**Double-sided amphibious radio-controlled stunt car**

**Who and why**
- For children from eight up, who drive hard, crash, and want to carry on without walking over to the car.
- The buyer is a toy brand that supplies large retail chains and reopens the price every season.

**What it must do**
- Drive with either face up.
- Spin on the spot, and flip itself over on a dry floor.
- Top speed 20 km/h. If that conflicts with the tricks, the tricks win.
- Float and swim in calm fresh water. The electrics stay dry, also after a dunk to 0.3 m.
- Obey a 2.4 GHz transmitter at 20 m.

**Limits**
- At most 250 x 250 x 130 mm, to fit the shelf box.
- At most 900 g ready to run.
- 6 V supply, 14 W on average, for 20 minutes.
- The battery comes out for charging. It must fit the range's charging lead, which is for nickel cells and has an XT30 connector.

**Abuse**
- Sand, wet grass and fresh water.
- Landing: ten times the car's weight on any one wheel, square on the tread.
- Drops from 0.9 m on a hard floor.

**Standards**
- EN 71-1, EN 62115 and ASTM F963. Batteries may be reached only with a tool, and loosened screws must stay with their cover.

**Volume and cost**
- 100,000 a year.
- €9.50 ex works, without transmitter and charging lead.

**Who makes it**
- A contract toy maker with plastics moulding, welding, printing and assembly halls. Around it are the usual suppliers: die casters, spring makers, stampers, screw and wire-part makers, turned-part shops, rubber moulders, blow moulders, motor and battery makers, electronics assemblers and packaging printers.

The designer's answer:

**What the tricks ask of the drive**

The car must run with either face up, so both axles lie on the body's middle plane and the wheels stand beyond the body above and below. I work at the 900 g limit, which is 8.8 N.

Steered front wheels would need a linkage and still couldn't spin the car on the spot. I drive the two sides separately instead. In a spin the wheels scrub sideways. With a 118 mm wheelbase and a mean half track of 82 mm, 59/√(59² + 82²) = 0.58 of each side's grip has to act along the car. At a friction coefficient of 0.7 that is 0.7 × 4.4 × 0.58 = 1.8 N, or 0.10 N m a side at a 57 mm wheel radius.

The flip is harder. Reversing the drive has to lift the nose about the rear wheels. If the centre of mass lies midway, 51.3 mm above the floor, this takes a push of 8.8 × 59/51.3 = 10.1 N at the rear treads. That is 0.58 N m from both sides together, and a grip coefficient of 1.15. Weight at the back lowers both figures, and large rear wheels lower the second. So the rear wheels are 114 mm and the front ones a lighter 91.2 mm, and the battery lies between the rear wheels.

A motor in each wheel would need four motors and four sets of seals. The cost aim rules that out. I take two brushed motors of the 280 size, one a side, each driving both wheels of its side. The reduction to the rear wheel is 47/10 × 43/11 × 35/20 = 32.2. At 2.47 mN m an ampere, 0.42 A idle current and an assumed efficiency of 0.6, a side gives 0.097 N m at the rated 2.45 A and 0.266 N m at a 6 A limit. That covers the spin, near the rating at a friction coefficient of 0.7, and at about 3.1 A with the grippier rear bands that the flip needs. For the flip, both sides give 0.53 N m, which lifts the nose if the centre of mass lies within 54 mm of the rear axle.

The price is speed. 22,500 rpm unloaded gives 700 rpm at the wheel, or 15 km/h. For 20 km/h the ratio would have to fall to 24, and both sides together would give only 0.40 N m. The brief puts tricks first, so I keep 32.2.

**Where the water may go**

Sealing the whole body would mean a long seam and four running axle seals. I let the shells flood and seal only a core. Its dry room, 63 mm wide and 96 mm long outside, holds motors, first gears and board. One shaft leaves it on each side, through a greased nitrile ring. The ring is squeezed only 12%, since it runs. Two 31 mm motors don't fit end to end in a 60 mm room, so one lies behind the drive shafts and the other ahead.

Outside the core a row of acetal spur gears, module 0.8, runs wet in a housing on each flank, with two drain holes. A toothed belt would need a tensioner, and grit would ride into its teeth. Three idlers lead to the rear wheel and one to the front. Both counts are odd, so both wheels turn the same way, and 35 against 28 teeth matches 114 against 91.2 mm of tread. At the current limit the 20-tooth drive gear carries 0.253 N m before losses, or 32 N at its 8 mm pitch radius. On 5.6 mm of face that is about 22 MPa at the tooth root. The 11-tooth gear inside the core is loaded harder: 0.065 N m at 3.3 mm is 20 N, or about 30 MPa on 4 mm of face. Acetal yields at about 65 MPa, so both stand the peak; fatigue in the warm core must still be worked out.

The core's lid squeezes a silicone gasket by 25% and lands on hard pegs, so the screws can't overdo it. The battery has its own box behind a bulkhead, because it is opened after every run and will drip. Its cover seals sideways with a silicone ring in a groove.

**Wheels that float the car and take the landing**

The wheels are the floats. With mean tyre radii of 49 and 38 mm and dishes on both faces, a rear wheel encloses about 233 cm³ and a front one about 142, so four make 750 cm³. The dry part of the core adds some 63 × 96 × 33 mm = 200 cm³, and the battery box about 80. That makes 1,030 cm³, which carries 900 g. Blow moulding would give a hollow wheel in one piece, but not an accurate drive socket. I mould two ABS halves and weld them ultrasonically at the rim and the socket. A ribbed TPE band is stretched over the weld ridge; its ribs and the fins on the hubs paddle.

A landing puts 88 N on one wheel. To keep the lever short, each gear lid carries its two wheel bushes on tubes into the wheels' dishes, so the wheel's middle overhangs the bush by 13.8 mm. In the 4.95 mm stainless axle that is 88 × 13.8 / 11.9 mm³ = 102 MPa, and its thinner hexagon, which begins 9.2 mm from the wheel's middle, sees about the same. The longer rear tube takes 128 N at its bush, 27 mm from the lid, and sees about 18 MPa at its root before its gussets help. ABS yields at about 40 MPa, so with the gussets it takes that and the root's notch.

**Supply and wiring**

14 W for 20 minutes is 4.7 Wh. Five nickel AA cells of 800 mAh hold 4.8 Wh at 6 V, and lie three above two. Their XT30 plug fits the charging lead and clips into the back of the battery cover. Slack leads lie in loops beside the pack, so the cover comes out with the plug still in it. One board carries receiver, switch and both motor bridges. The aerial is about 30 mm of wire, close to a quarter wave, in a plastic hump above the board. No wire passes a moving joint.

**Making 100,000 of them**

Shells, core, housings, wheels and hubs are moulded in ABS, with walls mostly of 1.1 to 1.5 mm and draft on the deep faces. Gears and bearing liners are moulded in acetal. Seals are pressed in silicone, apart from the nitrile shaft rings, which are bought. Axles and drive shafts are cold headed from stainless wire, because heading forms the journals and the hexagons that pass the torque without cutting them from bar. The drive shafts are then ground where the seal runs. The axles are of stainless 410, and are hardened once they have been drilled and tapped. Motors, bushes, pins and screws are bought.

The core is filled from above, takes the gear cases and drive shafts from the sides, and is closed. The gear housings are then loaded and closed, the shells close round them, then come the wheels, and last the battery. For charging, one screw frees the tail cap and two the inner cover. All three are captive and run in brass nuts, since plastic threads would wear out. The wheel screws run in the steel axles, and the rest are tapping screws. With wheels, shells and gear lid off, a drive shaft draws out and the gear case comes away, so the seal behind it can be changed.

**Against the brief**

- *Either face up:* met on a flat floor. The dome ahead of the push button and, on the other face, the water plug come closest to it, with about 8 mm to spare. The button's top lies 40.5 mm from the middle plane, at least 0.5 mm below the shell on either side of it. At 47 mm it would come within 5 mm of the floor, where a stone could press it and switch the car off. A finger finds the sunk button less easily and has to push it 0.8 mm below the hollow's floor, and a stone small enough to enter its 19 mm hollow can still reach it; a bar against that isn't in the model yet. Nothing senses which face is up. After a roll over its side, ahead and back are swapped for the driver.
- *Spin:* the torque is there, slightly above the motors' rating at 900 g and a friction coefficient of 0.7, and further above it with the grippier rear bands that the flip needs: (2.5 × 1.0 + 1.9 × 0.7) × 0.58 × 0.057 = 0.13 N m a side, or about 3.1 A. That is a quarter above the rating, so the controller must limit a spin's length, or the motors be uprated. Heating is to be tested.
- *Flip:* at 900 g the torque suffices only if the centre of mass lies at least 5 mm behind the middle. By the piece-by-piece estimate, the rear wheels with their axles and gears are 169 g on the rear axle, the front ones 121 g at 118 mm from it, the pack 105 g at 2 mm, the motors with their gears 98 g at 79 mm, and the other 310 g lie near 47 mm. That gives 36,800/803 = 46 mm. The last group's place is a rough estimate, so I reckon with 50 mm, 9 mm behind the middle. The flip then takes 8.8 × 50/52 × 0.057 = 0.48 N m of the 0.53. Grip decides, and a smooth floor may not give it. At the 0.7 I took for the spin, the nose stays down unless the centre of mass lies within 0.7 × 53 = 37 mm of the rear axle. At 50 mm it needs 50/52 = 0.96. So the rear bands are of a grippier TPE than the front ones, ordered with a friction coefficient of at least 1.0 on a dry hard floor; it wears faster and asks more torque in a spin. Torque and grip pass by about a tenth or less, on guesses, and only for lifting the nose, so the flip isn't shown. Gear losses and centre of mass must be measured; if they fall short, the current limit must rise or weight move back. To be tested.
- *20 km/h:* missed, at 15 km/h unloaded.
- *Floating:* met by volume, 1,030 cm³ for 900 g. Swimming, and dry electrics after a dunk, are to be tested. The weak spots are the lightly squeezed shaft rings and the long walls of the battery box, which bow; I estimate 12 to 14% squeeze left at their middle.
- *Radio at 20 m:* to be tested.
- *Size:* met, within 250 x 250 x 130 mm. 220 mm wide over the hub fins, and about 222 mm long and 116 mm high with the bands stretched on.
- *Mass:* I carry 700 g as the running mass, but a piece-by-piece estimate comes nearer 800 g. Both are under 900 g; to be weighed.
- *6 V, 14 W, 20 minutes:* 6 V is met. The energy just suffices on paper, with nothing in hand for constant spinning, nor for what cells lose at 2.3 A. So 20 minutes isn't shown; unless a discharge test proves it, AA cells of higher capacity are needed. To be tested.
- *Charging lead:* met, by the cells and the XT30 plug.
- *Sand and wet grass:* the outer gears are drained, not sealed. Wear is to be tested.
- *Landing square on one wheel:* to be tested. Axle and tube stand it by the stresses above, but I haven't worked out the lid's 1.5 mm plate, its screws or the wheel's weld; that must come before release.
- *Drops from 0.9 m:* to be tested. 88 N sideways at the tread would put 88 × 57 / 11.9 = 420 MPa in a rear axle's shank, and up to 88 × 57 / 7.7 = 650 MPa in its 4.2 mm hexagon, and could bend an axle of 304. So the axles are of stainless 410, hardened to a yield point of at least 900 MPa; it rusts sooner, and the lid's tubes then take more of the blow. Even so the hexagon can yield from 900 × 7.7 / 57 = 122 N. To hold a drop on one tread's edge to that takes 8.8 × 0.9 / 122 = 65 mm of give, which the car lacks, so a stop for the wheel or a thicker axle must be worked out. There is no slip clutch, so a wheel that jams at speed loads the teeth with the rotor's inertia, a load I have yet to work out.
- *Standards:* the battery lies behind two screwed covers, whose screws stay with them, as asked. The rest is for the test house.
- *€9.50:* not costed, nor are cavities and press hours for 100,000 a year; both are needed before tooling. Two motors instead of four, headed axles, and one gear housing and lid for both sides serve it.

design.py (build123d, millimetres) builds the pieces and their assembly, and ends with product, the parts list, where each made piece names the folder of its shop programs. Its other words: bodies: what moves as one, the first standing still; joins: how the copies of a body hold; joints: a tree, each at 0 in the pose drawn; flexible: thin and springy; stops: copies that meet at the end of a range; couples: gears, screws, belts and cables; rolls: how it runs on the floor; cables: drawn only; order: each copy with the way it comes from, and how far; show: about six seconds of the product at work; set: formed after fitting; along: threaded on before the wire is fixed; bends: pressed aside as the other moves; yearly: how many are made in a year; spec: the ratings, loads, sizes and flows of such a product; turn: leaves its place by turning; drives: what moves each axis. Part 1 of 3:

FILE: design.py
"""Double-sided amphibious RC stunt car: a sealed core with two motors, a wet gear train on each side, four hollow wheels."""
import functools
import math

from build123d import *


# The body's own frame: origin on the rear axle, y toward the front axle, z = 0 on the seam between the shells.
# An outline is a list of corners (x, y) or (x, y, radius); a half outline is mirrored about x = 0.

# ---- Wheels (z from the wheel's middle plane)
WHEELBASE = 118
REAR = dict(d=114, track=174, crown=51, dish=37.5, blocks=12, ribs=114, fins=22.8)
FRONT = dict(d=91.2, track=155, crown=40, dish=28, blocks=11, ribs=96, fins=22.2)
RAKE = math.degrees(math.asin((REAR["d"] - FRONT["d"]) / 2 / WHEELBASE))
BAND_W, RIB_H, BAND_STRETCH = 11.6, 1.8, 0.021
RIDGE_H, RIDGE_W = 2.2, 7  # the weld flange that the band caps
WHEEL_WALL, DISH_WALL, WHEEL_SIDE, DISH_Z, HUB_SEAT = 1.1, 1.3, 18.2, 12, 15
HUB_FACE, HUB_SPOKES, HUB_PEGS, HUB_PEG_R = 19.4, 9, 3, 19
SOCKET_D, SOCKET_Z, SOCKET_GAP = 9, 13.5, 0.3  # the socket ends just short of the bush, inside the dish
WELD_FLOOR, HUB_FLOOR, WELD_LAYER = 1.2, 1.6, 0.1
AXLE_END = WELD_FLOOR + HUB_FLOOR

# ---- Shells
WALL, DRAFT, SEAM = 1.4, 1.5, 0.3
TAIL_Y, NOSE_Y = -34.5, 152
DECK = [(30.3, TAIL_Y), (33.3, -40.5, 1.9), (39, -39.5, 3), (50.5, -20, 40), (55, -3, 40), (55, 10, 3), (42, 23)]
DECK_ROOF = [(-45, 28, 25.7), (-10, 29.3, 27.2), (28, 30.5, 28.3)]  # y, height in the middle, height at x = 50
SILL = [(53, 0), (53, 70, 20), (47, 90)]
SILL_ROOF = [(-5, 21, 16.5), (45, 21, 16.5), (95, 21, 16.5)]
WING = [(21, 4), (34, 10, 20), (44, 19, 25), (50.3, 34, 30), (51.5, 52, 8), (39, 67.5), (30, 80, 20), (23, 96), (13, 103)]
WING_ROOF = [(0, 36.5, 32.5), (26, 37.2, 33.2), (52, 37, 33), (78, 34.3, 28.8), (106, 28.8, 21)]
WINDOW = [(10, 8), (22, 9.5), (31, 15, 14), (38, 24, 18), (41, 36, 14), (41, 43, 4), (33.5, 54), (24, 66), (10, 82)]
WINDOW_Z = 24.5
FENDER = [(35, 65, 3), (51, 77, 3), (51, 121, 6), (48.5, 135, 4), (30, 143, 10), (19, 150.5, 6), (8, NOSE_Y, 10)]
FENDER_ROOF = [(60, 30.5, 27.3), (96, 27.3, 23), (120, 24.5, 18.3), (138, 19, 11.5), (156, 10.5, 4)]
FLASH = [(41.5, 72.3), (48, 78.3), (47.5, 95.5), (35, 106), (33, 121), (20.5, 137), (19.5, 124), (24, 111), (29.5, 110), (33.5, 94), (43, 84)]  # the raised zigzag on a fender
VENT, VENT_Z = [(38.5, 74.5), (40.5, 83.5), (31.5, 92.5), (27.5, 108), (24.5, 107), (27, 91.5), (31, 81)], 23
VENT_BARS = [([(29.5, 83.5), (40.6, 80.5)], 2), ([(34, 77.5), (35.5, 89.5)], 1.4)]
VENT_SLOT = [(28.9, 91), (26.3, 104)]  # open, so that air leaves the shell afloat
GILLS = [(31, 132.5), (36.5, 127), (41.5, 122), (45.5, 116.5)]
NOSE_TAB, NOSE_TAB_H = [(15, 136.5, 1.2), (22.5, 136.5, 1.2), (21.5, 144, 2), (15, 145, 2)], 2.3
NOSE_RIBS, NOSE_RIB_Y = (7, 9.8, 12.6), (124.5, 133)
SPINE = [(3, 22, 42.4), (26, 23.6, 44), (52, 23.6, 43), (75, 23, 39.8), (95, 22, 35), (114, 20, 30), (132, 17.5, 23.8), (147, 14, 16.5)]  # y, half width, height
SPINE_FULL = 2.8  # exponent of its superellipse section
WEDGE = [(23.5, TAIL_Y + 1.2), (23.5, 7)]
WEDGE_ROOF = [(-36, 29, 21), (-2, 42.8, 30), (10, 43.6, 30.8)]
RAMP = [(-33, 20), (-32.6, 33.4), (-20, 42.3), (-8, 38.8), (-8, 20)]  # y, z
PANEL = [(35, -32.6), (37, -7), (35, 6), (29, 11)]
POD_X, POD_Y, POD_Z, POD_R = 28.3, -13, 28.6, 7
POD_SEAT = 33
SPINE_LINES = [[(24, 12.5), (14, 14.5), (10, 17.5), (7, 23), (1.5, 23)], [(24, 17), (15, 19.5), (11.5, 22.5), (6, 31), (1.5, 31)],
               [(14, 85), (10.5, 88), (9, 95), (2, 101)], [(14, 91), (12, 94), (11, 101), (5, 108)]]
DECK_LINES = [[(53, 0.5), (46, 7.6), (41.3, 12.4)], [(36.8, 8.8), (41, 12.6), (45.6, 17.6)]]
BUTTON_Y, BUTTON_W, BUTTON_L, BUTTON_TOP, BUTTON_FLANGE = 55, 15.5, 8.5, 40.5, 1.2  # its top lies below the shell on either side
HOLLOW, HOLLOW_Z = [(9.3, 49, 2), (10.5, 66, 8), (7, 81, 2)], 38.8
FLANGE_Z, BUTTON_PLAY, DOME_Y = 35.5, 0.35, 71
SLEEVE_Z = FLANGE_Z + BUTTON_PLAY  # foot of the button's guide
AXLE_BOSSES = [(0, 20, 61), (WHEELBASE, 13, 57)]  # y, radius, x of the end face
NOSE_POSTS, NOSE_SEAT = [(-22, 134), (22, 134)], 8
TAIL_HOLE_R, EAR_NOTCH = 26.5, (29.7, 5)  # half width and half height of the notches for the battery cover's ears
PLUG_Y, PLUG_D, PLUG_HOLE, TETHER_Y, TETHER_HOLE = 57, 12, 8, 72, 2.6  # in the hollow of the lower spine
INSERT = [(22.9, 12), (30.3, 16.3, 12), (36.6, 24.7, 16), (39.5, 36.2, 12), (39.5, 42.5, 3), (32.3, 53.1), (22.9, 64.8)]
INSERT_RIBS, INSERT_PITCH, INSERT_PEGS = 11, 6.2, [(29, 26), (29, 47)]

# ---- Tail cap (z outward from the tail)
CAP_R, CAP_HALF, CAP_RING, CAP_SPOKE, CAP_TOP, CAP_HEX = 28, 29.9, 5.5, 8.4, 9.3, (25.8, 14.5)
CAP_SCREW_Z, CAP_SEAT, CAP_WEB, HOOK_HALF = -20.2, 5.9, 1.4, 9  # a screw in the lower spoke and two hooks behind the upper one

# ---- Screws for plastics, 2.3 x 8
SCREW_D, SCREW_L, PILOT, CLEAR, BOSS_D = 2.3, 8, 1.8, 2.6, 5

# ---- Captive M2.5 screws of the battery covers, in heat-set brass nuts; a nylon washer, pushed over the thread on to the neck, keeps each in its cover
CAPTIVE_L, CAPTIVE_THREAD, CAPTIVE_NECK, CAPTIVE_HOLE = 10, 4, 1.9, 2.7
KEEPER_D, KEEPER_BORE, KEEPER_T = 4.5, 1.85, 0.4
NUT_D, NUT_L, NUT_BOSS = 3.5, 4, 6.6

# ---- Gear train of one side: 47/10 x 43/11 x 35/20 = 32.2 to the rear wheel, 25.7 to the front wheel
MOTOR_M, PINION_Z, FIRST_Z, FIRST_SHIFT = 0.5, 10, 47, 0.3
SECOND_M, SECOND_PINION_Z, SECOND_Z, SECOND_SHIFT = 0.6, 11, 43, 0.3
WHEEL_M, DRIVE_Z, IDLER_Z, REAR_Z, FRONT_Z = 0.8, 20, 24, 35, 28
BACKLASH = 0.15  # of the module, a pair
RATIO = FIRST_Z / PINION_Z * SECOND_Z / SECOND_PINION_Z * REAR_Z / DRIVE_Z
REAR_IDLERS = [WHEEL_M * ((REAR_Z + IDLER_Z) / 2 + k * IDLER_Z) for k in range(3)]
DRIVE_Y = REAR_IDLERS[-1] + WHEEL_M * (IDLER_Z + DRIVE_Z) / 2
IDLERS = [*REAR_IDLERS, DRIVE_Y + WHEEL_M * (IDLER_Z + DRIVE_Z) / 2]
TO_COMPOUND = SECOND_M * (SECOND_Z + SECOND_PINION_Z) / 2
TO_MOTOR = TO_COMPOUND + MOTOR_M * (FIRST_Z + PINION_Z) / 2
COMPOUND_Y = {side: DRIVE_Y - side * TO_COMPOUND for side in (1, -1)}  # 1 is right: that motor lies behind the drive shafts
MOTOR_Y = {side: DRIVE_Y - side * TO_MOTOR for side in (1, -1)}
FIRST_X, SECOND_X, SECOND_END = 18, 22, 26.6  # faces of the gears in the core
SECOND_HUB, SECOND_HUB_D, JOURNAL_D, JOURNAL_L, CRADLE_PLAY = (17.8, 28.2), 6.4, 4.2, 1.9, 0.7  # the second gear waits for its shaft in two cradles, and runs clear of them
PIN_D, PIN_PRESS, IDLER_PIN_L, COMPOUND_PIN_L, PINION_L, PINION_BORE = 2, 0.03, 12, 14, 5, 1.95

# ---- Gear housings (x from the middle of the car)
CASE_X, GEAR_X, GEAR_L, GEAR_FACE, LID_X = 32.5, 36.2, 6, 5.6, 42.4
END_FLOAT, FLOOR, LID_T = 0.2, 1, 1.5
GEAR_WEB, GATE_ROOM = 1.8, 0.5  # the gears are gated on their webs, toward the case, whose wide bosses stand back from the gates
CASE_R, CASE_REAR_R, CASE_WALL = 14.5, 17.3, 1.3
CASE_END, CASE_CORNER = WHEELBASE + 15, 4
CASE_POSTS = [(14, 11.2), (71, 10.3), (106.3, 10.3)]
CASE_SCREWS = [(y, s * z) for y, z in CASE_POSTS for s in (1, -1)]  # through lid and case into the core
END_SCREWS = [(y, s * (half - CASE_CORNER)) for y, half in ((CASE_CORNER - CASE_REAR_R, CASE_REAR_R), (CASE_END - CASE_CORNER, CASE_R)) for s in (1, -1)]  # these close lid and case to a box round the axles
DRAINS, DRAIN_D = [(33, 11), (33, -11)], 2.5
TUBE_D, TUBE_DRAFT, BUSH_D, BUSH_L, BUSH_PRESS = 12.4, 0.6, 9, 5, 0.04
TUBES = [(y, wheel["track"] / 2 - SOCKET_Z - SOCKET_GAP) for y, wheel in ((0, REAR), (WHEELBASE, FRONT))]  # y, x of the end; they carry the bushes into the wheels' dishes
SHAFT_BUSH_D, SHAFT_BUSH_L, SHAFT_BUSH_PRESS = 5, 3, 0.025
AXLE_LINER, SHAFT_LINER, LINER_PRESS, LINER_PLAY = 10, 7.3, 0.06, 0.2  # across flats
AXLE = dict(head=7.5, head_l=2.5, neck=5.2, neck_l=5.5, d=4.95, end=4.2, end_l=12)
SHAFT = dict(head=4.8, head_l=2, neck=3.2, neck_l=5.5, d=2.97, end=2.5, end_l=9.5, lead=0.9)
AXLE_X = GEAR_X - AXLE["head_l"]
SHAFT_X = GEAR_X + GEAR_L + SHAFT["head_l"]
SHAFT_L = SHAFT_X - SECOND_HUB[0] - 0.6
WHEEL_SCREW_L, AXLE_TAP, AXLE_DRILL = 6, 7, 9.2
SEAL_X, SEAL_BORE, SEAL_CORD, GLAND_D, GLAND_L = 34.5, 3, 1.5, 5.6, 2.2  # a running seal, squeezed 12%; the gland is packed with silicone grease

# ---- Sealed core
CORE_HALF, CORE_REAR, CORE_FRONT = 31.5, 28.2, 124.5
CORE = [(CORE_HALF, CORE_REAR, 4.2), (CORE_HALF, CORE_FRONT, 5.9)]
CORE_Z, CORE_WALL, CORE_DRAFT = 16.5, 1.5, 0.6
GASKET_T, GASKET_FREE, GASKET_BASE, GROOVE_PLAY = 1.2, 1.6, 0.5, 0.15
LIP_T, LIP_DEPTH, SKIRT_DEPTH = 1.2, 8, 1.9  # the two walls of the lid's groove
COLUMN_X, COLUMN_R, COLUMN_PEG = 27.3, 3.3, 3.7
COLUMNS = {side: [(COLUMN_X, 32.4), *sorted((COLUMN_X, DRIVE_Y + side * y) for y in (-25.2, 17.6)), (26, 118.5)] for side in (1, -1)}
CORE_SCREWS = [(side * x, y) for side, columns in COLUMNS.items() for x, y in columns]
MOTOR_X, SADDLE_T, OUTER_SADDLE_X = 15.5, 2.1, 26.8
NECK_Y, HATCH, BOX_DRAFT = -30, (45.6, 29.2, 8.3), 0.55  # the mouth of the battery box: width, height, corner radius
COLLAR_H = 4.5  # a collar round that mouth keeps its long walls from bowing off the cover's ring
BUNG_AT, BUNG_HOLE, BUNG_PITCH = (18.3, -8.5), 5.2, 2.5  # x, z: where the battery leads pass the bulkhead
COVER_SCREW_X, COVER_T, COVER_CORD, COVER_NUT_DEPTH = 26.3, 1.6, 2, 4.5
SPIGOT_L, SPIGOT_PLAY, COVER_GROOVE, COVER_GROOVE_Z = 4, 0.25, 1.7, (-0.6, -3)  # the ring is squeezed 15% and fills 77% of its groove
TAB_W, TAB_H = 9.5, 9.3
HUMP, HUMP_Z = [(16.6, 30.1, 3.4), (16.6, 107, 7)], 26.5
BOOT_D, BOOT_H, BOOT_FLANGE, BOOT_SEAT, RING_D, RING_H, STEM_D, STEM_SOCKET = 17, 4.4, 1.6, 1.25, 20, 2.4, 6.2, 1.7
BOARD = dict(w=29, y0=30.3, y1=92, z=14.5, t=1.2)
BOARD_TOP = BOARD["z"] + BOARD["t"]
BOARD_SCREWS = [(0, 33.8), (0, 76)]
BOARD_SOCKETS = {1: (-8.3, 83.2), -1: (8.3, 83.2)}  # the middle between the pins, for the right and the left motor
BOARD_LEADS, AERIAL_AT = {"plus": (11.3, 33.4), "minus": (6.8, 33.4)}, (-5.6, 32.7)

# ---- Bought units
MOTOR_D, MOTOR_FLATS, MOTOR_L, MOTOR_BOSS, MOTOR_TAB = 24.2, 18.3, 30.8, 8, 8  # 280 can, ordered with carbon brushes, a fast winding and a knurled shaft
MOTOR_RPM, MOTOR_KT, MOTOR_IDLE = 22500, 0.00247, 0.42  # N m an ampere; amperes unloaded
RATED_AMPS, LIMIT_AMPS, GEAR_EFFICIENCY = 2.45, 6, 0.6  # the bridges hold each motor to the limit; six meshes, four of them wet, and the seal
CELL_D, PACK_H, PACK_L, PACK_Y = 14.5, 27.4, 52, -24.1  # five AA cells, three above and two below
SWITCH_W, SWITCH_H, SWITCH_OUT, SWITCH_STEM, SWITCH_TRAVEL, SWITCH_LOCK = 8.5, 8.2, 12.5, 3.3, 2.5, 1.5
SWITCH_PINS = [(x, BUTTON_Y + y) for y in (-2.5, 2.5) for x in (-2.5, 0, 2.5)]
SOCKET_PITCH, SOCKET_REACH, SOCKET_PEG, SOCKET_H, MOTOR_PLUG_L = 3, 8.9, 4.3, 4.4, 7  # Molex Micro-Fit 3.0, side entry
SOCKET_PINS = [(x + s * SOCKET_PITCH / 2, y) for x, y in BOARD_SOCKETS.values() for s in (-1, 1)]
SOCKET_PEGS = [(x, y + SOCKET_PEG) for x, y in BOARD_SOCKETS.values()]
LINK_W, LINK_H, LINK_PITCH, SOCKET_L, PLUG_L = 5.2, 10.2, 5, 13.5, 8.5  # XT30 battery plug and socket, which are clipped across the back of the cover
LINK_Y, LINK_HALF = NECK_Y + LINK_W / 2, (SOCKET_L + PLUG_L) / 2
BATTERY_WIRE, MOTOR_WIRE = 1.9, 1.6  # 18 and 20 AWG
LOOPS = {1: (-7, -0.1), -1: (10, 1.3)}  # the slack of the plus and the minus lead, beside the pack's lower row: y, and up along its flank
LOOP_R, LOOP_OUT, LOOP_PITCH, PASS_OUT = 6, 3.4, 2.6, 6.1


# ---------------------------------------------------------------- helpers
def both(half):
    return [*half, *[(-p[0], *p[1:]) for p in reversed(half)]]


def handed(points, side):
    return [(side * p[0], *p[1:]) for p in points]


def box(x0, x1, y0, y1, *radius):
    return [(x0, y0, *radius), (x1, y0, *radius), (x1, y1, *radius), (x0, y1, *radius)]


def hexagon(flats, x=0, y=0):
    r = flats / math.sqrt(3)
    return [(x + r * math.cos(k * math.pi / 3), y + r * math.sin(k * math.pi / 3)) for k in range(6)]


def slope(degrees):
    return math.tan(math.radians(degrees))


def outline(points, inset=0.0, z=0.0):
    """A closed wire through corners at height z, moved in by inset."""
    if sum(a[0] * b[1] - a[1] * b[0] for a, b in zip(points, [*points[1:], points[0]])) < 0:
        points = points[::-1]
    spots, corners = [Vector(p[0], p[1], z) for p in points], []
    for k, spot in enumerate(spots):
        a, b = (spot - spots[k - 1]).normalized(), (spots[(k + 1) % len(spots)] - spot).normalized()
        turn = math.atan2(a.cross(b).Z, a.dot(b))
        corner = spot + Vector(0, 0, 1).cross(a + b) * (inset / (1 + math.cos(turn)))
        if len(points[k]) < 3:
            corners.append([corner])
            continue
        r = max(points[k][2] - inset * math.copysign(1, turn), 0.2)
        reach = r * math.tan(abs(turn) / 2)
        corners.append([corner - a * reach, corner + (b - a).normalized() * r * (1 / math.cos(turn / 2) - 1), corner + b * reach])
    edges = []
    for before, corner in zip([corners[-1], *corners], corners):
        edges.append(Edge.make_line(before[-1], corner[0]))
        if len(corner) == 3:
            edges.append(Edge.make_three_point_arc(*corner))
    return Wire(edges)


def prism(points, z0, z1, draft=0.0, inset=0.0):
    """The outline at z0, narrowing by the draft toward z1."""
    if not draft:
        return Solid.extrude(Face(outline(points, inset, z0)), (0, 0, z1 - z0))
    return Solid.make_loft([outline(points, inset, z0), outline(points, inset + abs(z1 - z0) * slope(draft), z1)], ruled=True)


def turned(profile):
    """A profile of (r, z) corners, revolved about z."""
    return Solid.revolve(Plane.XZ * Face(outline(profile)), 360, Axis.Z)


def peg(d, z0, z1, draft=0.6, at=(0, 0), lead=0.0):
    """A round boss or core pin of diameter d at z0, narrowing toward z1; lead is a chamfer that flares at z0."""
    way, r = math.copysign(1, z1 - z0), d / 2
    mouth = [(r + lead, z0), (r - lead * slope(draft), z0 + way * lead)] if lead else [(r, z0)]
    return turned([(0, z0), *mouth, (r - abs(z1 - z0) * slope(draft), z1), (0, z1)]).translate((*at, 0))


def pilot(z0, way, at=(0, 0), depth=7.3):
    """The blind hole for a tapping screw, from its mouth at z0."""
    return peg(PILOT + 0.08, z0, z0 + way * depth, 0.55, at, lead=0.3)


def around(shape, count, start=0.0):
    return [shape.rotate(Axis.Z, start + 360 * k / count) for k in range(count)]


def sideways(shape, side):
    """From a gear housing's frame (x along the car, z outward) into the body's."""
    return shape.moved(SIDE[side])


def stroke(points, width):
    """The outline of a line of that width through points."""
    spots, left, right = [Vector(*p) for p in points], [], []
    for k, spot in enumerate(spots):
        ways = [(b - a).normalized() for a, b in zip(spots, spots[1:])][max(k - 1, 0):k + 1]
        across = Vector(0, 0, 1).cross(ways[0] + ways[-1]) * (width / 2 / (1 + ways[0].dot(ways[-1])))
        left.append(tuple(spot + across)[:2])
        right.append(tuple(spot - across)[:2])
    return left + right[::-1]


SIDE = {1: Plane.YZ.location, -1: Rot(0, 180, 0) * Plane.YZ.location}
TAIL = Plane.XZ.location  # x across, y up, z rearward


# ---------------------------------------------------------------- body shells
def roof(rows, inset=0.0, ruled=False):
    """All that lies under a crowned surface."""
    wires = []
    for y, middle, edge in rows:
        top, low = middle - inset, middle - inset - (middle - edge) * 1.44
        arch = Edge.make_three_point_arc((-60, y, low), (0, y, top), (60, y, low))
        wires.append(Wire([arch, *Wire.make_polygon([(60, y, low), (60, y, -9), (-60, y, -9), (-60, y, low)], close=False).edges()]))
    return Solid.make_loft(wires, ruled)


def roofed(half, rows, inset, edge=0.0, base=-2.0, draft=DRAFT, ruled=False):
    """A drafted outline under its roof, with the top edge rounded."""
    with BuildPart() as body:
        add(prism(both(half), base, 46, draft, inset - 2 * slope(draft) * (base < 0)))
        add(roof(rows, inset * 1.04, ruled), mode=Mode.INTERSECT)
        if edge and not inset:
            fillet([e for e in body.edges() if e.bounding_box().min.Z > base + 1], edge)
    return body.part


@functools.cache
def spine(inset):
    wires = []
    for k, (y, half, high) in enumerate(SPINE):
        y += max(inset, 0) * ((k == 0) - (k == len(SPINE) - 1))
        turns = [math.radians(a) for a in (0, 6, 18, 34, 52, 70, 83)]
        flank = [((half - inset) * math.cos(t) ** (2 / SPINE_FULL), (high - inset * 1.04 - 8) * math.sin(t) ** (2 / SPINE_FULL) + 8) for t in turns]
        points = [(x, y, z) for x, z in [*flank, (0, high - inset * 1.04), *handed(flank, -1)[::-1]]]
        arch = Edge.make_spline(points, parameters=list(range(len(points))))
        wires.append(Wire([arch, Edge.make_line(points[-1], points[0])]))
    return Solid.make_loft(wires)


def engraved_spine():
    """The spine with its panel lines, its centre rib and the short ribs on its nose."""
    lines = [prism(handed(stroke(line, 0.6), side), 27 if line[0][1] < BUTTON_Y else 20, 50) - spine(0.35) for line in SPINE_LINES for side in (1, -1)]
    ribs = [prism(box(-1, 1, y0, y1), 15, 50, 0.6) & spine(-0.9) for y0, y1 in ((5, 48), (83, 143))]
    ribs += [prism(box(side * x - 0.6, side * x + 0.6, *NOSE_RIB_Y), 15, 30, 0.6) & spine(-0.5) for x in NOSE_RIBS for side in (1, -1)]
    return spine(0) - lines + ribs


def pod(inset):
    r = POD_R - inset
    profile = [(0, -23.5 + inset), (4.2 - inset * 0.6, -23.5 + inset), (r, -19.5 + inset * 0.6), (r, 1), (r + 0.5, 1.5), (r + 0.5, 3.5 - inset * 0.6), (4.5 - inset * 0.6, 6 - inset), (0, 6 - inset)]
    barrel = turned(profile).rotate(Axis.Z, 90).rotate(Axis.X, -90) & prism(box(-9, 9, -30, 10), 0, 9)
    if not inset:  # notches in the collar
        barrel -= [prism(box(x - 0.6, x + 0.6, 2, 7), 9, 3, 1) - peg(2 * r - 0.3, -3.6, 0, 0).moved(TAIL) - peg(2 * r - 0.3, -3.6, -6, 50).moved(TAIL) for x in (-3.6, 0, 3.6)]
    return (barrel + prism(both(profile[1:-1]), 0, -2.6 - inset, -1)).translate((0, 0, POD_Z))


def ramp(inset):
    with BuildPart() as block:
        add(sideways(prism(RAMP, -9, 9, inset=inset), 1))
        add(prism(both([(5, -34), (7.3, -20), (8.3, -7)]), 26, 46, 4, inset), mode=Mode.INTERSECT)
        add(prism(both([(0.3, -18.5), (9, -5)]), 47, 30, 3, -inset - 0.4), mode=Mode.SUBTRACT)  # swallow tail
    return block.part


def skin(inset):
    """The outside of a shell with its trim and engraving; with an inset, the room in it."""
    pockets = [prism(handed(plan, side), 45, z - inset, 2, -inset - 0.6) for plan, z in ((WINDOW, WINDOW_Z), (VENT, VENT_Z)) for side in (1, -1)]
    pods = [pod(inset).translate((side * POD_X, 0, 0)) for side in (1, -1)]
    drums = [sideways(peg(2 * (r - inset), 43, end + 2, 0, (y, 0)), side) & prism(box(-end, end, -30, 140), -1, 30, DRAFT, inset - slope(DRAFT))
             for y, r, end in AXLE_BOSSES for side in (1, -1)]
    wedge = roofed(WEDGE, WEDGE_ROOF, inset, base=24, ruled=True) & prism(both([(20, -60), (23.2, 30)]), 25, 46, 18, inset * 1.05)
    with BuildPart() as form:
        add([roofed(DECK, DECK_ROOF, inset, edge=0.7), roofed(SILL, SILL_ROOF, inset, edge=1.4), roofed(WING, WING_ROOF, inset, edge=0.9, base=8, draft=2.5),
             roofed(FENDER, FENDER_ROOF, inset, edge=1), *drums, *([] if inset else deck_trim())])
        add(pockets + ([] if inset else engraving()), mode=Mode.SUBTRACT)
        add([spine(inset) if inset else engraved_spine(), wedge, ramp(inset), *pods])
        add(prism(both(HOLLOW), 47, HOLLOW_Z - inset, 20, -inset - 2), mode=Mode.SUBTRACT)
    return form.part


def deck_trim():
    """The raised panel on the rear deck; beside each pod a half disc, a block and a row of rivets; the zigzag on each fender, and the tab ahead of it."""
    parts = [prism(both(PANEL), 26, 40, 3) & roof(DECK_ROOF, -1)]
    for side in (1, -1):
        parts += [prism(handed(FLASH, side), 14, 32, 1.5, -0.3) & roof(FENDER_ROOF, -0.9), peg(13.4, 26, 45, 2, (side * 38, POD_Y)) & roof(DECK_ROOF, -0.6),
                  prism(handed([(36.6, -30.3, 1), (39.9, -29.6, 1), (41.5, -21.5, 1), (37.2, -21.5, 1)], side), 26.2, 29.4, 8),
                  prism(handed(NOSE_TAB, side), 12.5, 24, 4, -0.4) & roof(FENDER_ROOF, -NOSE_TAB_H),
                  *[peg(2.6, 27.5, 31.8, 6, (side * (POD_X + 6.6), y)) for y in (-16, -11.5, -7, -2.5)]]
    return parts


def engraving():
    """Panel lines on the rear deck and gills on the fenders."""
    lines = [prism(handed(stroke(line, 0.6), side), 20, 31) - roof(DECK_ROOF, 0.35) for line in DECK_LINES for side in (1, -1)]
    return lines + [prism(handed([(x - 2, y - 1.5), (x + 1, y - 2), (x + 1.5, y + 3.5)], side), 10, 30) - roof(FENDER_ROOF, 0.5) for x, y in GILLS for side in (1, -1)]


def rib_barrel():
    """The round end of the centre rib, with a dimple in it."""
    with BuildPart() as barrel:
        add(prism(box(-1.7, 1.7, -3.6, 7.6, 1.6), 41.8, 44.4, 2))
        fillet(barrel.faces().sort_by(Axis.Z)[-1].edges(), 0.9)
        add(peg(1.2, 44.4, 43.7, 15, (0, -1.8)), mode=Mode.SUBTRACT)
    return barrel.part


def vent_slots(inset=0.0):
    """Through the floors of the vents."""
    return [prism(handed(stroke(VENT_SLOT, 1.6), side), VENT_Z - 2.5, VENT_Z + (-0.7 if inset else 0.05), inset=inset) for side in (1, -1)]


@functools.cache
def half_body():
    """What the two shells share: the skin, hollowed, with the pod screws' wells and the notches in its rim."""
    wells = [(side * POD_X, POD_Y) for side in (1, -1)]
    bars = [prism(handed(stroke(bar, 1.4), side), VENT_Z - 0.5, VENT_Z + high, 3) for bar, high in VENT_BARS for side in (1, -1)]
    slots = [prism(box(x - 1.9, x + 1.9, -17, -1, 1.2), 40, POD_Z + POD_R - 0.6) for x, _ in wells]
    with BuildPart() as shell:
        add(skin(0))
        add(skin(WALL), mode=Mode.SUBTRACT)
        add([*bars, *flank_ribs(), rib_barrel(), *[peg(7, POD_SEAT + 1.4, POD_SEAT - WALL, 2, at) for at in wells]])
        add([*slots, *[peg(4.7, POD_SEAT, 40, -1, at) + peg(CLEAR, 28, 39, 0, at) for at in wells], *vent_slots(),
             *[peg(2.6, WINDOW_Z - 3, WINDOW_Z + 1, 0, at) for side in (1, -1) for at in handed(INSERT_PEGS, side)],
             *rim_notches(), below_rim()], mode=Mode.SUBTRACT)
    return shell.part


def flank_ribs():
    """Under a squeeze they land on the idler bosses of the gear lids"""
    rooms = [roofed(SILL, SILL_ROOF, WALL / 2), roofed(WING, WING_ROOF, WALL / 2, base=8, draft=2.5), roofed(FENDER, FENDER_ROOF, WALL / 2)]
    ribs = []
    for y, inside in zip(IDLERS, (rooms[:1], rooms[:2], rooms[:1], rooms[2:])):
        for side in (1, -1):
            blade = prism(handed(box(47.2, 54, y - 0.5, y + 0.5), side), 0, 36, -0.55)
            ribs += [blade & room for room in inside]
    return ribs


def below_rim():
    """All that lies under the rim, and the reveal that marks the seam."""
    plans = [both(DECK), both(SILL), both(FENDER), *[box(-end, end, y - r, y + r) for y, r, end in AXLE_BOSSES]]
    return prism(box(-70, 70, -50, 160), -5, SEAM) - [prism(plan, 0, 1, inset=SEAM + 0.1) for plan in plans]


def tube_seat(boss, tube):
    """The diameter of the shell's seat for a bearing tube."""
    return TUBE_D + 2 * (tube[1] - boss[2] + WALL) * slope(TUBE_DRAFT) + 0.15


def rim_notches():
    """The battery opening in the tail, and the seats for the four bearing tubes."""
    wide, high = EAR_NOTCH
    opening = peg(2 * TAIL_HOLE_R, -TAIL_Y - 3.2, -TAIL_Y + 1, 0) + prism(box(-wide, wide, -high, high, 2), -TAIL_Y - 3.2, -TAIL_Y + 1)
    return [opening.moved(TAIL), *[sideways(peg(tube_seat(boss, tube), boss[2] - 4, boss[2] + 1, 0, (boss[0], 0)), side) for boss, tube in zip(AXLE_BOSSES, TUBES) for side in (1, -1)]]


def button_outline():
    return box(-BUTTON_W / 2, BUTTON_W / 2, -BUTTON_L / 2, BUTTON_L / 2, 2.5)


def make_upper_shell():
    guide = prism(button_outline(), HOLLOW_Z - 0.5, SLEEVE_Z, 1, -1.3 - BUTTON_PLAY).translate((0, BUTTON_Y, 0))
    opening = prism(button_outline(), SLEEVE_Z - 1, 50, -0.6, -BUTTON_PLAY).translate((0, BUTTON_Y, 0))
    dome = turned([(0, 0), (6.8, 0), (6.3, 2.2, 2.5), (3.5, 3.7, 4), (0, 3.9)]).translate((0, DOME_Y, HOLLOW_Z - 0.4))
    with BuildPart() as shell:
        add([half_body(), guide, dome, *[peg(BOSS_D, NOSE_SEAT, 30, -0.6, at) & roof(FENDER_ROOF, 1) for at in NOSE_POSTS]])
        add([opening, peg(9, HOLLOW_Z - 2, HOLLOW_Z + 1.2, 25, (0, DOME_Y)), *[pilot(NOSE_SEAT, 1, at, 9.4) for at in NOSE_POSTS]], mode=Mode.SUBTRACT)
    return shell.part


def make_lower_shell():
    """The green face mirrors the red one, with the water hole where that has its button and dome"""
    with BuildPart() as shell:
        add([half_body(), *[peg(7.2, -NOSE_SEAT, 30, -0.6, at) & (roof(FENDER_ROOF, 1) + peg(9, -20, 0, 0, at)) for at in NOSE_POSTS]])
        add([peg(4.8, WALL - NOSE_SEAT, 35, -0.6, at) + peg(CLEAR, -20, 0, 0, at) for at in NOSE_POSTS], mode=Mode.SUBTRACT)
        add([peg(d, HOLLOW_Z, HOLLOW_Z - 2, 0, (0, y), 0.3) for d, y in ((PLUG_HOLE, PLUG_Y), (TETHER_HOLE, TETHER_Y))], mode=Mode.SUBTRACT)
    return shell.part


def make_right_insert():
    """It stands on z = 0; its ribs sweep forward and rise toward the wing."""
    def comb(x, y0, valley):
        teeth = [(y0 + INSERT_PITCH * (k + f), valley + h) for k in range(INSERT_RIBS) for f, h in ((0, 0), (0.2, 0), (0.62, 2.3), (0.78, 2.3))]
        return Wire.make_polygon([(x, y, z) for y, z in [(y0, -1), *teeth, (teeth[-1][0], -1)]])

    with BuildPart() as insert:
        add(prism(INSERT, 0, 12, 1))
        add(Solid.make_loft([comb(21, 6, 3.6), comb(42, 9, 6.2)], ruled=True), mode=Mode.INTERSECT)
        hollow = prism([(21, -1), (42, -1), (42, 5), (21, 2.4)], -80, 0).moved(TAIL)
        add(hollow & prism(INSERT, -0.5, 8, 1, 1.2), mode=Mode.SUBTRACT)
        add([peg(2.54, 4, -2.4, 0.55, at) for at in INSERT_PEGS])
    return insert.part


def make_left_insert():
    with BuildPart() as insert:
        add(make_right_insert().mirror(Plane.YZ))
    return insert.part


def make_button():
    """z = 0 is the top of its flange, which keeps it in the shell. Its stem passes the boot and is pushed on the switch's plunger; two feet land on the boot ring and spare the switch."""
    top, floor, stop = BUTTON_TOP - FLANGE_Z, BOARD_TOP + SWITCH_OUT - FLANGE_Z, HUMP_Z + RING_H + SWITCH_TRAVEL - FLANGE_Z
    foot, grip = floor - STEM_SOCKET, SWITCH_STEM / 2 - 0.03
    with BuildPart() as button:
        add(prism(button_outline(), 0, top, 0.8))
        fillet(button.faces().sort_by(Axis.Z)[-1].edges(), 1.6)
        add(peg(60, -6, 6, 0, (0, top + 29.5)).moved(TAIL), mode=Mode.SUBTRACT)  # finger hollow
        add(prism([(-2.6, -BUTTON_L / 2 - 0.4), (2.6, -BUTTON_L / 2 - 0.4), (0, 0.4 - BUTTON_L / 2)], 2, top, -0.8), mode=Mode.SUBTRACT)  # notch in the rear face
        add(prism(button_outline(), -BUTTON_FLANGE, 0, inset=-BUTTON_FLANGE))
        add(prism(button_outline(), -BUTTON_FLANGE, top - 2, 0.8, 1.3), mode=Mode.SUBTRACT)
        add([peg(STEM_D - 0.1, foot + 0.4, top - 1.8, -0.6), peg(STEM_D - 0.1, foot + 0.4, foot, 45), prism(box(-3.5, 3.5, -3.4, 3.4), top - 1.8, -BUTTON_FLANGE, 0.6)])
        add([prism(handed(box(7.3, 8.8, -2, 2), side), -BUTTON_FLANGE, stop, 1) for side in (1, -1)])
        add([prism(box(-grip, grip, -grip, grip), foot, floor), prism(box(-grip, grip, -grip, grip), foot, foot + 0.3, 45, -0.3), peg(2.9, floor, top - 2.6, 0.6)], mode=Mode.SUBTRACT)
    return button.part


def make_water_plug():
    """z = 0 lies on the shell. A beaded tab pulls it, and a strap with a barbed peg keeps it on the car"""
    bore, peg_r, reach, head = PLUG_HOLE / 2 + 0.1, TETHER_HOLE / 2 + 0.05, TETHER_Y - PLUG_Y, 1.2
    tab = [(0.8, head - 0.2), (0.8, head + 1.9), (1.4, head + 2.4), (1.4, head + 3.6, 0.6)]
    with BuildPart() as plug:
        add(turned([(0, head), (PLUG_D / 2 - 0.5, head), (PLUG_D / 2, head - 0.5), (PLUG_D / 2, 0), (bore, 0), (bore, -WALL), (bore + 0.35, -WALL - 0.3), (bore + 0.35, -WALL - 0.7),
                    (bore - 0.6, -4), (2.6, -4), (2.4, -0.4), (0, -0.4)]))
        add(turned([(0, head), (2.8, head), (2.8, 0), (peg_r, 0), (peg_r, -WALL), (peg_r + 0.7, -WALL), (peg_r + 0.7, -WALL - 0.5), (peg_r - 0.5, -5), (0, -5)]).translate((0, reach, 0)))
        add([prism(box(-1.5, 1.5, bore + 1, reach - 2), 0, 1), sideways(prism(both(tab), -4, 4), 1)])
    return plug.part


def cap_spoke(reach, inset=0.0):
    """A spoke along x: level to the ring, then down to the rim, or curved on into a strap."""
    top = CAP_TOP - inset
    end = [(19, top, 14), (reach - inset, top - 4.5, 3), (reach - inset + 0.6, -1)] if reach > CAP_R + 3 else [(20, top), (reach - inset - 0.2, top - 4.3), (reach - inset, -1)]
    return prism([(0, -1), (0, top), *end], -6, 6).moved(TAIL) & prism(box(-1, 40, -CAP_SPOKE / 2, CAP_SPOKE / 2), -0.5 * bool(inset), 11, 1.5, inset)


def make_tail_cap():
    """The outer battery cover; z = 0 bears on the tail. It is hooked in at the top, swung shut and screwed to the core."""
    reach = [CAP_HALF - 0.1, 32.8] * 2
    skirt, catch, well = TAIL_HOLE_R - 0.2, -WALL - 1.5, (0, CAP_SCREW_Z)
    with BuildPart() as cap:
        add(turned([(0, 0), (CAP_R, 0), (CAP_R - 0.1, 1.4), (26.3, 1.4), (25.7, CAP_RING, 0.8), (21.6, CAP_RING, 0.8), (21, 2.2), (10, 4, 30), (0, 4)]))
        add(prism(box(-CAP_HALF, CAP_HALF, -6, 17, 2), 0, 1.3, 1.5))
        add([cap_spoke(r).rotate(Axis.Z, 90 * k) for k, r in enumerate(reach)])
        add(turned([(0, 0), (8.6, 0), (8.2, CAP_TOP + 1, 0.8), (6.6, CAP_TOP + 1), (6, CAP_TOP + 0.4), (0, CAP_TOP + 1.2)]))
        add(around(prism(box(19.5, 27.7, -2.3, 2.3, 0.6), 1, CAP_RING + 1.6, 4), 4, 45))  # clamps on the ring
        add(around(prism(box(20.5, 27, -0.7, 0.7), CAP_RING, CAP_RING + 2.4, 4), 4, 45))
        add([prism(hexagon(6.6, s * CAP_HEX[0], CAP_HEX[1]), 0, CAP_RING + 0.6, 3) for s in (1, -1)])
        grooves = [prism(box(9.8, (26.8, 19)[k % 2], -1.5, 1.5), CAP_TOP + 1, 3, 1.5) - cap_spoke(r, 1.1) for k, r in enumerate(reach)]
        add([g.rotate(Axis.Z, 90 * k) for k, g in enumerate(grooves)], mode=Mode.SUBTRACT)
        cores = [turned([(0, -1), (19.9, -1), (19.7, 0.9), (10, 2.6), (0, 2.6)]), turned([(22.6, -1), (24.8, -1), (24.4, CAP_RING - 1.4), (22.9, CAP_RING - 1.4)]),
                 peg(13.6, -1, CAP_TOP - 1.2, 2), *[peg(3.4, -1, CAP_RING - 1, 2, (s * CAP_HEX[0], CAP_HEX[1])) for s in (1, -1)]]
        add(cores + [cap_spoke(r, 2.4).rotate(Axis.Z, 90 * k) for k, r in enumerate(reach)], mode=Mode.SUBTRACT)
        hook = turned([(24.8, 0.5), (skirt, 0.5), (skirt, catch), (skirt + 1.2, catch), (skirt + 1.2, catch - 1), (skirt + 0.6, catch - 1.6), (25, catch - 1.6)])
        spigot = turned([(24.8, 0.5), (skirt, 0.5), (skirt, -1.7), (skirt - 0.4, -2.1), (24.9, -2.1)])
        add([*[hook & prism(handed(box(2.4, HOOK_HALF, 10, 30), side), -6, 1) for side in (1, -1)], peg(7.4, 0, CAP_TOP - 1.7, -0.8, well)])
        add([spigot & prism(handed(plan, side), -6, 1) for plan in (box(17, 30, 7, 12), box(17, 30, -12, -7), box(5, 14, -30, -10)) for side in (1, -1)])  # these centre it
        add([peg(5.3, CAP_SEAT, CAP_TOP + 1, -1, well), peg(CAPTIVE_HOLE, 0, CAP_TOP, 0, well), peg(KEEPER_D + 0.4, 0, CAP_SEAT - CAP_WEB, 1, well)], mode=Mode.SUBTRACT)  # room for the washer and the undone thread
    return cap.part


# ---------------------------------------------------------------- wheels
@functools.cache
def shoulder(r, dish, count):
    """The tyre from the ridge to the lip of the dish: blocks with round-ended fields, and low lugs between them, which run out toward the band"""
    w, side, pitch = WHEEL_WALL, WHEEL_SIDE, 360 / count
    half = r * math.pi / count * 0.56
    wall = [(r, RIDGE_W / 2), (r - 0.1, 6.2, 3), (r - 2.1, 11.5, 10), (r - 4.3, side, 4.5), (dish + 0.2, side, 0.8), (dish + 0.15, side - w - 0.5), (dish + w + 0.15, side - w - 0.5),
            (dish + w + 0.2, side - w), (r - 3.95 - w, side - w, 4.5 - w), (r - 2 - w, 11, 10 - w), (r - 0.1 - w, 6, 3 - w), (r - w, RIDGE_W / 2)]
    ring = lambda up, top: turned([(r - 1.15, 6.8), (r - 0.95 + up, 6.8), (r - 1.15 + up, 13, 8), (r - 2.9 + up, side + top, 4), (r - 9.5, side + top),
                                   (r - 9.5, side - 0.6), (r - 6.2, side - 0.8), (r - 4.7, 16.4), (r - 3.8, 14.6), (r - 2.6, 11)]).rotate(Axis.Z, 180)
    block = ring(0, 0.9) & prism([(r - 8.5, -half * 0.55), (r - 5, -half), (r + 3, -half), (r + 3, half), (r - 5, half), (r - 8.5, half * 0.55)], 6, 21, 2.5)
    field = ring(0.6, 1.2) & sideways(prism([(-half * 0.64, 6), (half * 0.64, 6), (half * 0.58, 15.6, 2.4), (-half * 0.58, 15.6, 2.4)], r - 6, r + 3), 1)
    lug = turned([(r - 3, 12.6), (r - 2.7, 12.6), (r - 2.85, 15, 2), (r - 4, side + 0.45, 3.2), (r - 8, side + 0.45), (r - 8, side - 0.5), (r - 5.8, side - 1), (r - 4.3, 15.8)]).rotate(Axis.Z, 180)
    lug &= prism(box(r - 7.6, r + 2, -half * 0.45, half * 0.45), 12, 20, 3)
    sector = Solid.revolve(Plane.XZ * Face(outline(wall)), pitch, Axis.Z).rotate(Axis.Z, -pitch * 0.345) + [block, field, lug.rotate(Axis.Z, pitch / 2)]
    first, *rest = around(sector, count, 7)
    return first.fuse(*rest, glue=True)


def inner_half(wheel):
    """As welded; z points toward the body. The axle's hexagon passes right through the socket"""
    r, dish, w = wheel["crown"], wheel["dish"], WHEEL_WALL
    ridge, lip, hexagon_top = RIDGE_W / 2, WHEEL_SIDE - w - 0.5, AXLE["end_l"] - AXLE_END
    with BuildPart() as half:
        add(turned([(dish + 0.15, lip), (dish, DISH_Z), (0, DISH_Z), (0, DISH_Z - DISH_WALL), (dish + w - 0.05, DISH_Z - DISH_WALL), (dish + w + 0.15, lip)]))
        add([peg(SOCKET_D - 0.1, 0, DISH_Z - 1, -0.6), peg(SOCKET_D + 0.4, DISH_Z - 1, SOCKET_Z, 1)])
        add(around(prism([(4, DISH_Z - 1), (16, DISH_Z - 1), (4, 3.5)], -1, 1).moved(TAIL) & prism(box(0, 20, -0.6, 0.6), DISH_Z, 0, 0.6), 6, 30))
        add([prism(hexagon(AXLE["end"] + 0.04), 0, hexagon_top), peg(AXLE["d"] + 0.05, SOCKET_Z, hexagon_top, 0, lead=0.5)], mode=Mode.SUBTRACT)
        add([shoulder(r, dish, wheel["blocks"]), turned([(r + RIDGE_H, 0), (r + RIDGE_H - 0.1, ridge), (r - w, ridge), (r - w + 0.05, ridge - w), (r - 0.3, ridge - w),
                                                         (r - 0.2, -1.5), (r + 0.6, -1.5), (r + 0.85, -1.1), (r + 0.9, 0)])])  # the tongue centres the halves
    return half.part


def unwelded_half(wheel):
    """The inner half as moulded: an energy director on the rim and one on the end of the socket melt and spread over their lands in one ultrasonic weld"""
    lands = [(wheel["crown"] + 0.9, wheel["crown"] + RIDGE_H, 0.5), (AXLE["end"] / 2, SOCKET_D / 2, 0.6)]  # radii, and where the director stands between them
    with BuildPart() as half:
        add(inner_half(wheel))
        for inner, outer, share in lands:
            r, high = inner + (outer - inner) * share, math.sqrt(WELD_LAYER * (outer - inner))  # 90 degrees, 0.35 to 0.5 high
            add(turned([(inner, -0.1), (outer + 0.1, -0.1), (outer + 0.1, WELD_LAYER), (inner + 0.01, WELD_LAYER)]), mode=Mode.SUBTRACT)
            add(turned([(r - high, WELD_LAYER), (r, WELD_LAYER - high), (r + high, WELD_LAYER)]))
    return half.part


def outer_half(wheel):
    """z points outward. The floor of its centre tube is welded on the end of the socket"""
    r, dish, w = wheel["crown"], wheel["dish"], WHEEL_WALL
    ridge, lip, tube = RIDGE_W / 2, WHEEL_SIDE - w - 0.5, SOCKET_D / 2
    with BuildPart() as half:
        add(turned([(dish + 0.15, lip), (dish + 0.1, HUB_SEAT), (tube + 0.7, HUB_SEAT), (tube + 0.2, HUB_SEAT - 0.5), (tube, WELD_FLOOR), (2.55, WELD_FLOOR), (2.55, 0),
                    (tube, 0), (tube + 0.02, -1.7), (tube + 0.3, -2), (tube + DISH_WALL, -2), (tube + DISH_WALL + 0.2, HUB_SEAT - w), (dish + w + 0.1, HUB_SEAT - w), (dish + w + 0.15, lip)]))
        add(around(peg(5.6, HUB_SEAT - 1, HUB_SEAT - 4.2, 1, (HUB_PEG_R, 0)), HUB_PEGS))
        add(around(peg(3.2, HUB_SEAT, HUB_SEAT - 3, 1, (HUB_PEG_R, 0), lead=0.3), HUB_PEGS), mode=Mode.SUBTRACT)
        add([shoulder(r, dish, wheel["blocks"]), turned([(r + RIDGE_H, 0), (r + RIDGE_H - 0.1, ridge), (r - w, ridge), (r - w + 0.05, ridge - w), (r + 0.87, ridge - w), (r + 0.92, 0)])])
    return half.part


def band(wheel):
    r, tip, count = wheel["crown"], wheel["d"] / 2, wheel["ribs"]
    at = lambda radius, k: (radius * math.cos(2 * math.pi * k / count), radius * math.sin(2 * math.pi * k / count))
    ribs = [at(radius, k + f) for k in range(count) for radius, f in ((tip - RIB_H, -0.3), (tip, -0.17), (tip, 0.17), (tip - RIB_H, 0.3))]
    with BuildPart() as ring:
        with BuildSketch():
            Polygon(*ribs, align=None)
        extrude(amount=BAND_W / 2, both=True)
        bore, groove, lip = r * (1 - BAND_STRETCH), (r + RIDGE_H) * (1 - BAND_STRETCH), RIDGE_W / 2 + 0.02  # as moulded, before it is stretched on the wheel
        add(turned([(0, -7), (bore, -7), (bore, -lip), (groove, -lip), (groove, lip), (bore, lip), (bore, 7), (0, 7)]), mode=Mode.SUBTRACT)
    return ring.part


def hub(wheel):
    """z = 0 is the wheel's middle plane. The axle ends flush with the floor of the centre well, so that the screw tightens on steel."""
    r, w, fins = wheel["dish"] - 0.3, WHEEL_WALL, wheel["fins"]
    with BuildPart() as disc:
        add(turned([(2.48, WELD_FLOOR), (4.05, WELD_FLOOR), (4.35, WELD_FLOOR + 0.3), (4.55, HUB_FACE - w), (r - w - 0.2, HUB_FACE - w), (r - w, HUB_SEAT), (r, HUB_SEAT), (r - 0.2, HUB_FACE, 0.6),
                    (7.4, HUB_FACE), (7.3, fins - 0.6), (5.8, fins - 0.6), (5.7, HUB_FACE), (3.45, HUB_FACE), (3.28, AXLE_END), (2.48, AXLE_END)]))
        add(turned([(r * 0.55, HUB_FACE - 0.5), (r * 0.55 + 1.3, HUB_FACE - 0.5), (r * 0.55 + 1.2, HUB_FACE + 1.4), (r * 0.55 + 0.1, HUB_FACE + 1.4)]))
        fork = [(r * 0.36, -1.3), (r - 3.2, -r * 0.15 - 0.65), (r - 3, -r * 0.15 + 0.65), (r * 0.45, -0.55), (r * 0.45, 0.55), (r - 3, r * 0.15 - 0.65), (r - 3.2, r * 0.15 + 0.65), (r * 0.36, 1.3)]
        crown = prism([(0, HUB_SEAT), (r, HUB_SEAT), (r, fins - 0.4), (r * 0.5, fins), (0, fins)], -9, 9).moved(TAIL)
        add(around(prism([(6.8, -0.65), *fork, (6.8, 0.65)], HUB_FACE - 0.5, fins + 0.5, 1.5) & crown, HUB_SPOKES))  # forked fins, which paddle
        add(around(peg(3.1, HUB_FACE - 1, HUB_SEAT - 2.5, 0.6, (HUB_PEG_R, 0)), HUB_PEGS))
    return disc.part


def make_rear_inner_half():
    return inner_half(REAR)


def make_front_inner_half():
    return inner_half(FRONT)


def make_rear_outer_half():
    return outer_half(REAR)


def make_front_outer_half():
    return outer_half(FRONT)


def make_rear_band():
    return band(REAR)


def make_front_band():
    return band(FRONT)


def make_rear_hub():
    return hub(REAR)


def make_front_hub():
    return hub(FRONT)


# ---------------------------------------------------------------- gears and shafts
def teeth(module, count, z0, z1, shift=0.0, turn=0.0):
    """A toothed disc, 20 degree involute; turn is in pitches, and at 0 a tooth lies on +x."""
    pitch = module * count / 2
    base, root, tip = pitch * math.cos(math.radians(20)), pitch + module * (shift - 1.25), pitch + module * (shift + (0.9 if shift else 1))
    involute = lambda r: math.tan(a := math.acos(min(base / r, 1))) - a
    half = lambda r: module * (math.pi / 2 + 2 * shift * slope(20) - BACKLASH / 2) / (2 * pitch) + involute(pitch) - involute(r)
    at = lambda r, k, side: Vector(r, 0, z0).rotate(Axis.Z, 360 * (k + turn) / count + side * math.degrees(half(r)))
    low, edges = base if base > root + 0.1 else root, []
    for k in range(count):
        for side in (-1, 1):
            edges.append(Edge.make_three_point_arc(*[at(r, k, side) for r in (low, (low + tip) / 2, tip)]))
            if low > root:
                edges.append(Edge.make_line(at(root, k, side), at(low, k, side)))
        edges += [Edge.make_line(at(tip, k, -1), at(tip, k, 1)), Edge.make_line(at(root, k, 1), at(root, k + 1, -1))]
    return Solid.extrude(Face(Wire(edges)), (0, 0, z1 - z0))


def recess(r0, r1, z0, z1):
    """The ring that is cored out of a gear's face, from z0 down to its web."""
    return turned([(r0, z0), (r1, z0), (r1 - 0.1, z1), (r0 + 0.1, z1)])


def hexagon_bore(flats, z0, z1):
    """With a lead-in at z0."""
    way = math.copysign(1, z1 - z0)
    return prism(hexagon(flats), z0, z1) + prism(hexagon(flats + 0.6), z0, z0 + way * 0.3, 45)


def train_gear(count, hub_d, bore):
    face = (GEAR_L - GEAR_FACE) / 2
    rim = WHEEL_M * (count / 2 - 1.25) - 1.4
    with BuildPart() as gear:
        add(teeth(WHEEL_M, count, face, face + GEAR_FACE))
        add([recess(hub_d / 2, rim, face, (GEAR_L - GEAR_WEB) / 2), recess(hub_d / 2, rim, face + GEAR_FACE, (GEAR_L + GEAR_WEB) / 2)], mode=Mode.SUBTRACT)
        add(peg(hub_d - 0.4, 0, GEAR_L, 0))  # thrust faces
        add(bore, mode=Mode.SUBTRACT)
    return gear.part


def make_idler():
    return train_gear(IDLER_Z, 5.4, peg(PIN_D + 0.2, 0, GEAR_L, 0, lead=0.3))


def make_drive_gear():
    return train_gear(DRIVE_Z, 7, hexagon_bore(SHAFT["neck"] + 0.04, GEAR_L, 0))


def make_rear_gear():
    return train_gear(REAR_Z, 9.6, hexagon_bore(AXLE["neck"] + 0.04, 0, GEAR_L))


def make_front_gear():
    return train_gear(FRONT_Z, 9.6, hexagon_bore(AXLE["neck"] + 0.04, 0, GEAR_L))


def make_pinion():
    with BuildPart() as gear:
        add(teeth(MOTOR_M, PINION_Z, 0, PINION_L, FIRST_SHIFT))
        add(peg(PINION_BORE, 0, PINION_L, 0, lead=0.3), mode=Mode.SUBTRACT)  # pressed on the motor's knurled 2 mm shaft
    return gear.part

def make_compound_gear():
    face, end = SECOND_X - FIRST_X - 1, SECOND_END - FIRST_X
    with BuildPart() as gear:
        add([teeth(MOTOR_M, FIRST_Z, 0, face, -FIRST_SHIFT), teeth(SECOND_M, SECOND_PINION_Z, face, end - 0.3, SECOND_SHIFT), peg(4.2, -0.3, end, 0)])
        add(recess(2.8, MOTOR_M * FIRST_Z / 2 - 2.2, 0, 1.3), mode=Mode.SUBTRACT)
        add(peg(PIN_D + 0.12, -0.3, end, 0, lead=0.3), mode=Mode.SUBTRACT)  # runs greased on its pin
    return gear.part


def make_second_gear():
    """The shaft slides into its hexagon, and can be drawn out again to change the seal."""
    (inner, outer), rim = [x - SECOND_X for x in SECOND_HUB], SECOND_M * SECOND_Z / 2 - 2.4
    with BuildPart() as gear:
        add([teeth(SECOND_M, SECOND_Z, 0, 4, -SECOND_SHIFT), peg(SECOND_HUB_D, 0, outer), peg(SECOND_HUB_D, 0, inner), peg(JOURNAL_D, inner, inner - JOURNAL_L)])
        add([recess(SECOND_HUB_D / 2 + 0.1, rim, 0, 1.2), recess(SECOND_HUB_D / 2 + 0.1, rim, 4, 2.8), hexagon_bore(SHAFT["end"] + 0.04, outer, inner), peg(1.8, inner, inner - JOURNAL_L, 0)], mode=Mode.SUBTRACT)
    return gear.part


def headed_shaft(size, length):
    """A round head that is one journal, a hexagon neck for the gear, the shank, and a hexagon at the tip."""
    neck, shoulder = size["head_l"] + size["neck_l"], length - size["end_l"]
    with BuildPart() as shaft:
        Cylinder(size["head"] / 2, size["head_l"], align=(Align.CENTER, Align.CENTER, Align.MIN))
        chamfer(shaft.edges().group_by(Axis.Z)[0], 0.3)
        add([prism(hexagon(size["neck"]), size["head_l"], neck), peg(size["d"], neck, shoulder, 0)])
        add(prism(hexagon(size["end"]), shoulder, length) & turned([(0, shoulder), (size["d"] / 2, shoulder), (size["d"] / 2, length - 0.5), (size["d"] / 2 - 0.5, length), (0, length)]))
    return shaft.part


def axle_length(wheel):
    return wheel["track"] / 2 + AXLE_END - AXLE_X


def axle(wheel):
    end = axle_length(wheel)
    with BuildPart() as shaft:
        add(headed_shaft(AXLE, end))
        add(turned([(0, end), (1.25, end), (1.25, end - AXLE_TAP), (1.025, end - AXLE_TAP), (1.025, end - AXLE_DRILL + 0.6), (0, end - AXLE_DRILL)]), mode=Mode.SUBTRACT)  # M2.5
    return shaft.part


def make_rear_axle():
    return axle(REAR)


def make_front_axle():
    return axle(FRONT)


def seal_land():
    """The drive shaft's ground profile: a 15 degree cone leads the ring from the hexagon on to the shank."""
    r, shoulder = SHAFT["d"] / 2, SHAFT_L - SHAFT["end_l"]
    return [(r, SHAFT["head_l"] + SHAFT["neck_l"]), (r, shoulder - SHAFT["lead"]), (SHAFT["end"] / 2, shoulder)]


def make_drive_shaft():
    _, (r, start), (tip, end) = seal_land()
    with BuildPart() as shaft:
        add(headed_shaft(SHAFT, SHAFT_L))
        add(turned([(r, start), (r + 1, start), (r + 1, end), (tip, end)]), mode=Mode.SUBTRACT)
    return shaft.part


# ---------------------------------------------------------------- gear housings; x along the car, z outward from the housing's back
def housing_outline():
    side = [(-CASE_REAR_R, CASE_REAR_R, CASE_CORNER), (8, CASE_REAR_R, 10), (22, CASE_R, 10), (CASE_END, CASE_R, CASE_CORNER)]
    return [*side, *[(x, -y, r) for x, y, r in reversed(side)]]


def liner(flats, journal, length):
    """An acetal bearing; its hexagon keeps it from turning, and the gear beside it keeps it in."""
    with BuildPart() as bearing:
        with BuildSketch():
            RegularPolygon(flats / 2, 6, major_radius=False)
        extrude(amount=length)
        add(peg(journal + LINER_PLAY, length, 0, 0, lead=0.2), mode=Mode.SUBTRACT)
    return bearing.part


def make_axle_liner():
    return liner(AXLE_LINER, AXLE["head"], AXLE["head_l"])


def make_shaft_liner():
    return liner(SHAFT_LINER, SHAFT["head"], SHAFT["head_l"] + END_FLOAT)


def corner_boss(x, y):
    """The outline that fills the housing's corner round an end screw."""
    along, across, r, wall = math.copysign(1, x), math.copysign(1, y), BOSS_D / 2, CASE_CORNER - 0.7
    return [(x - along * r, y - across * r, r - 0.1), (x + along * wall, y - across * r), (x + along * wall, y + across * wall, wall), (x - along * r, y + across * wall)]
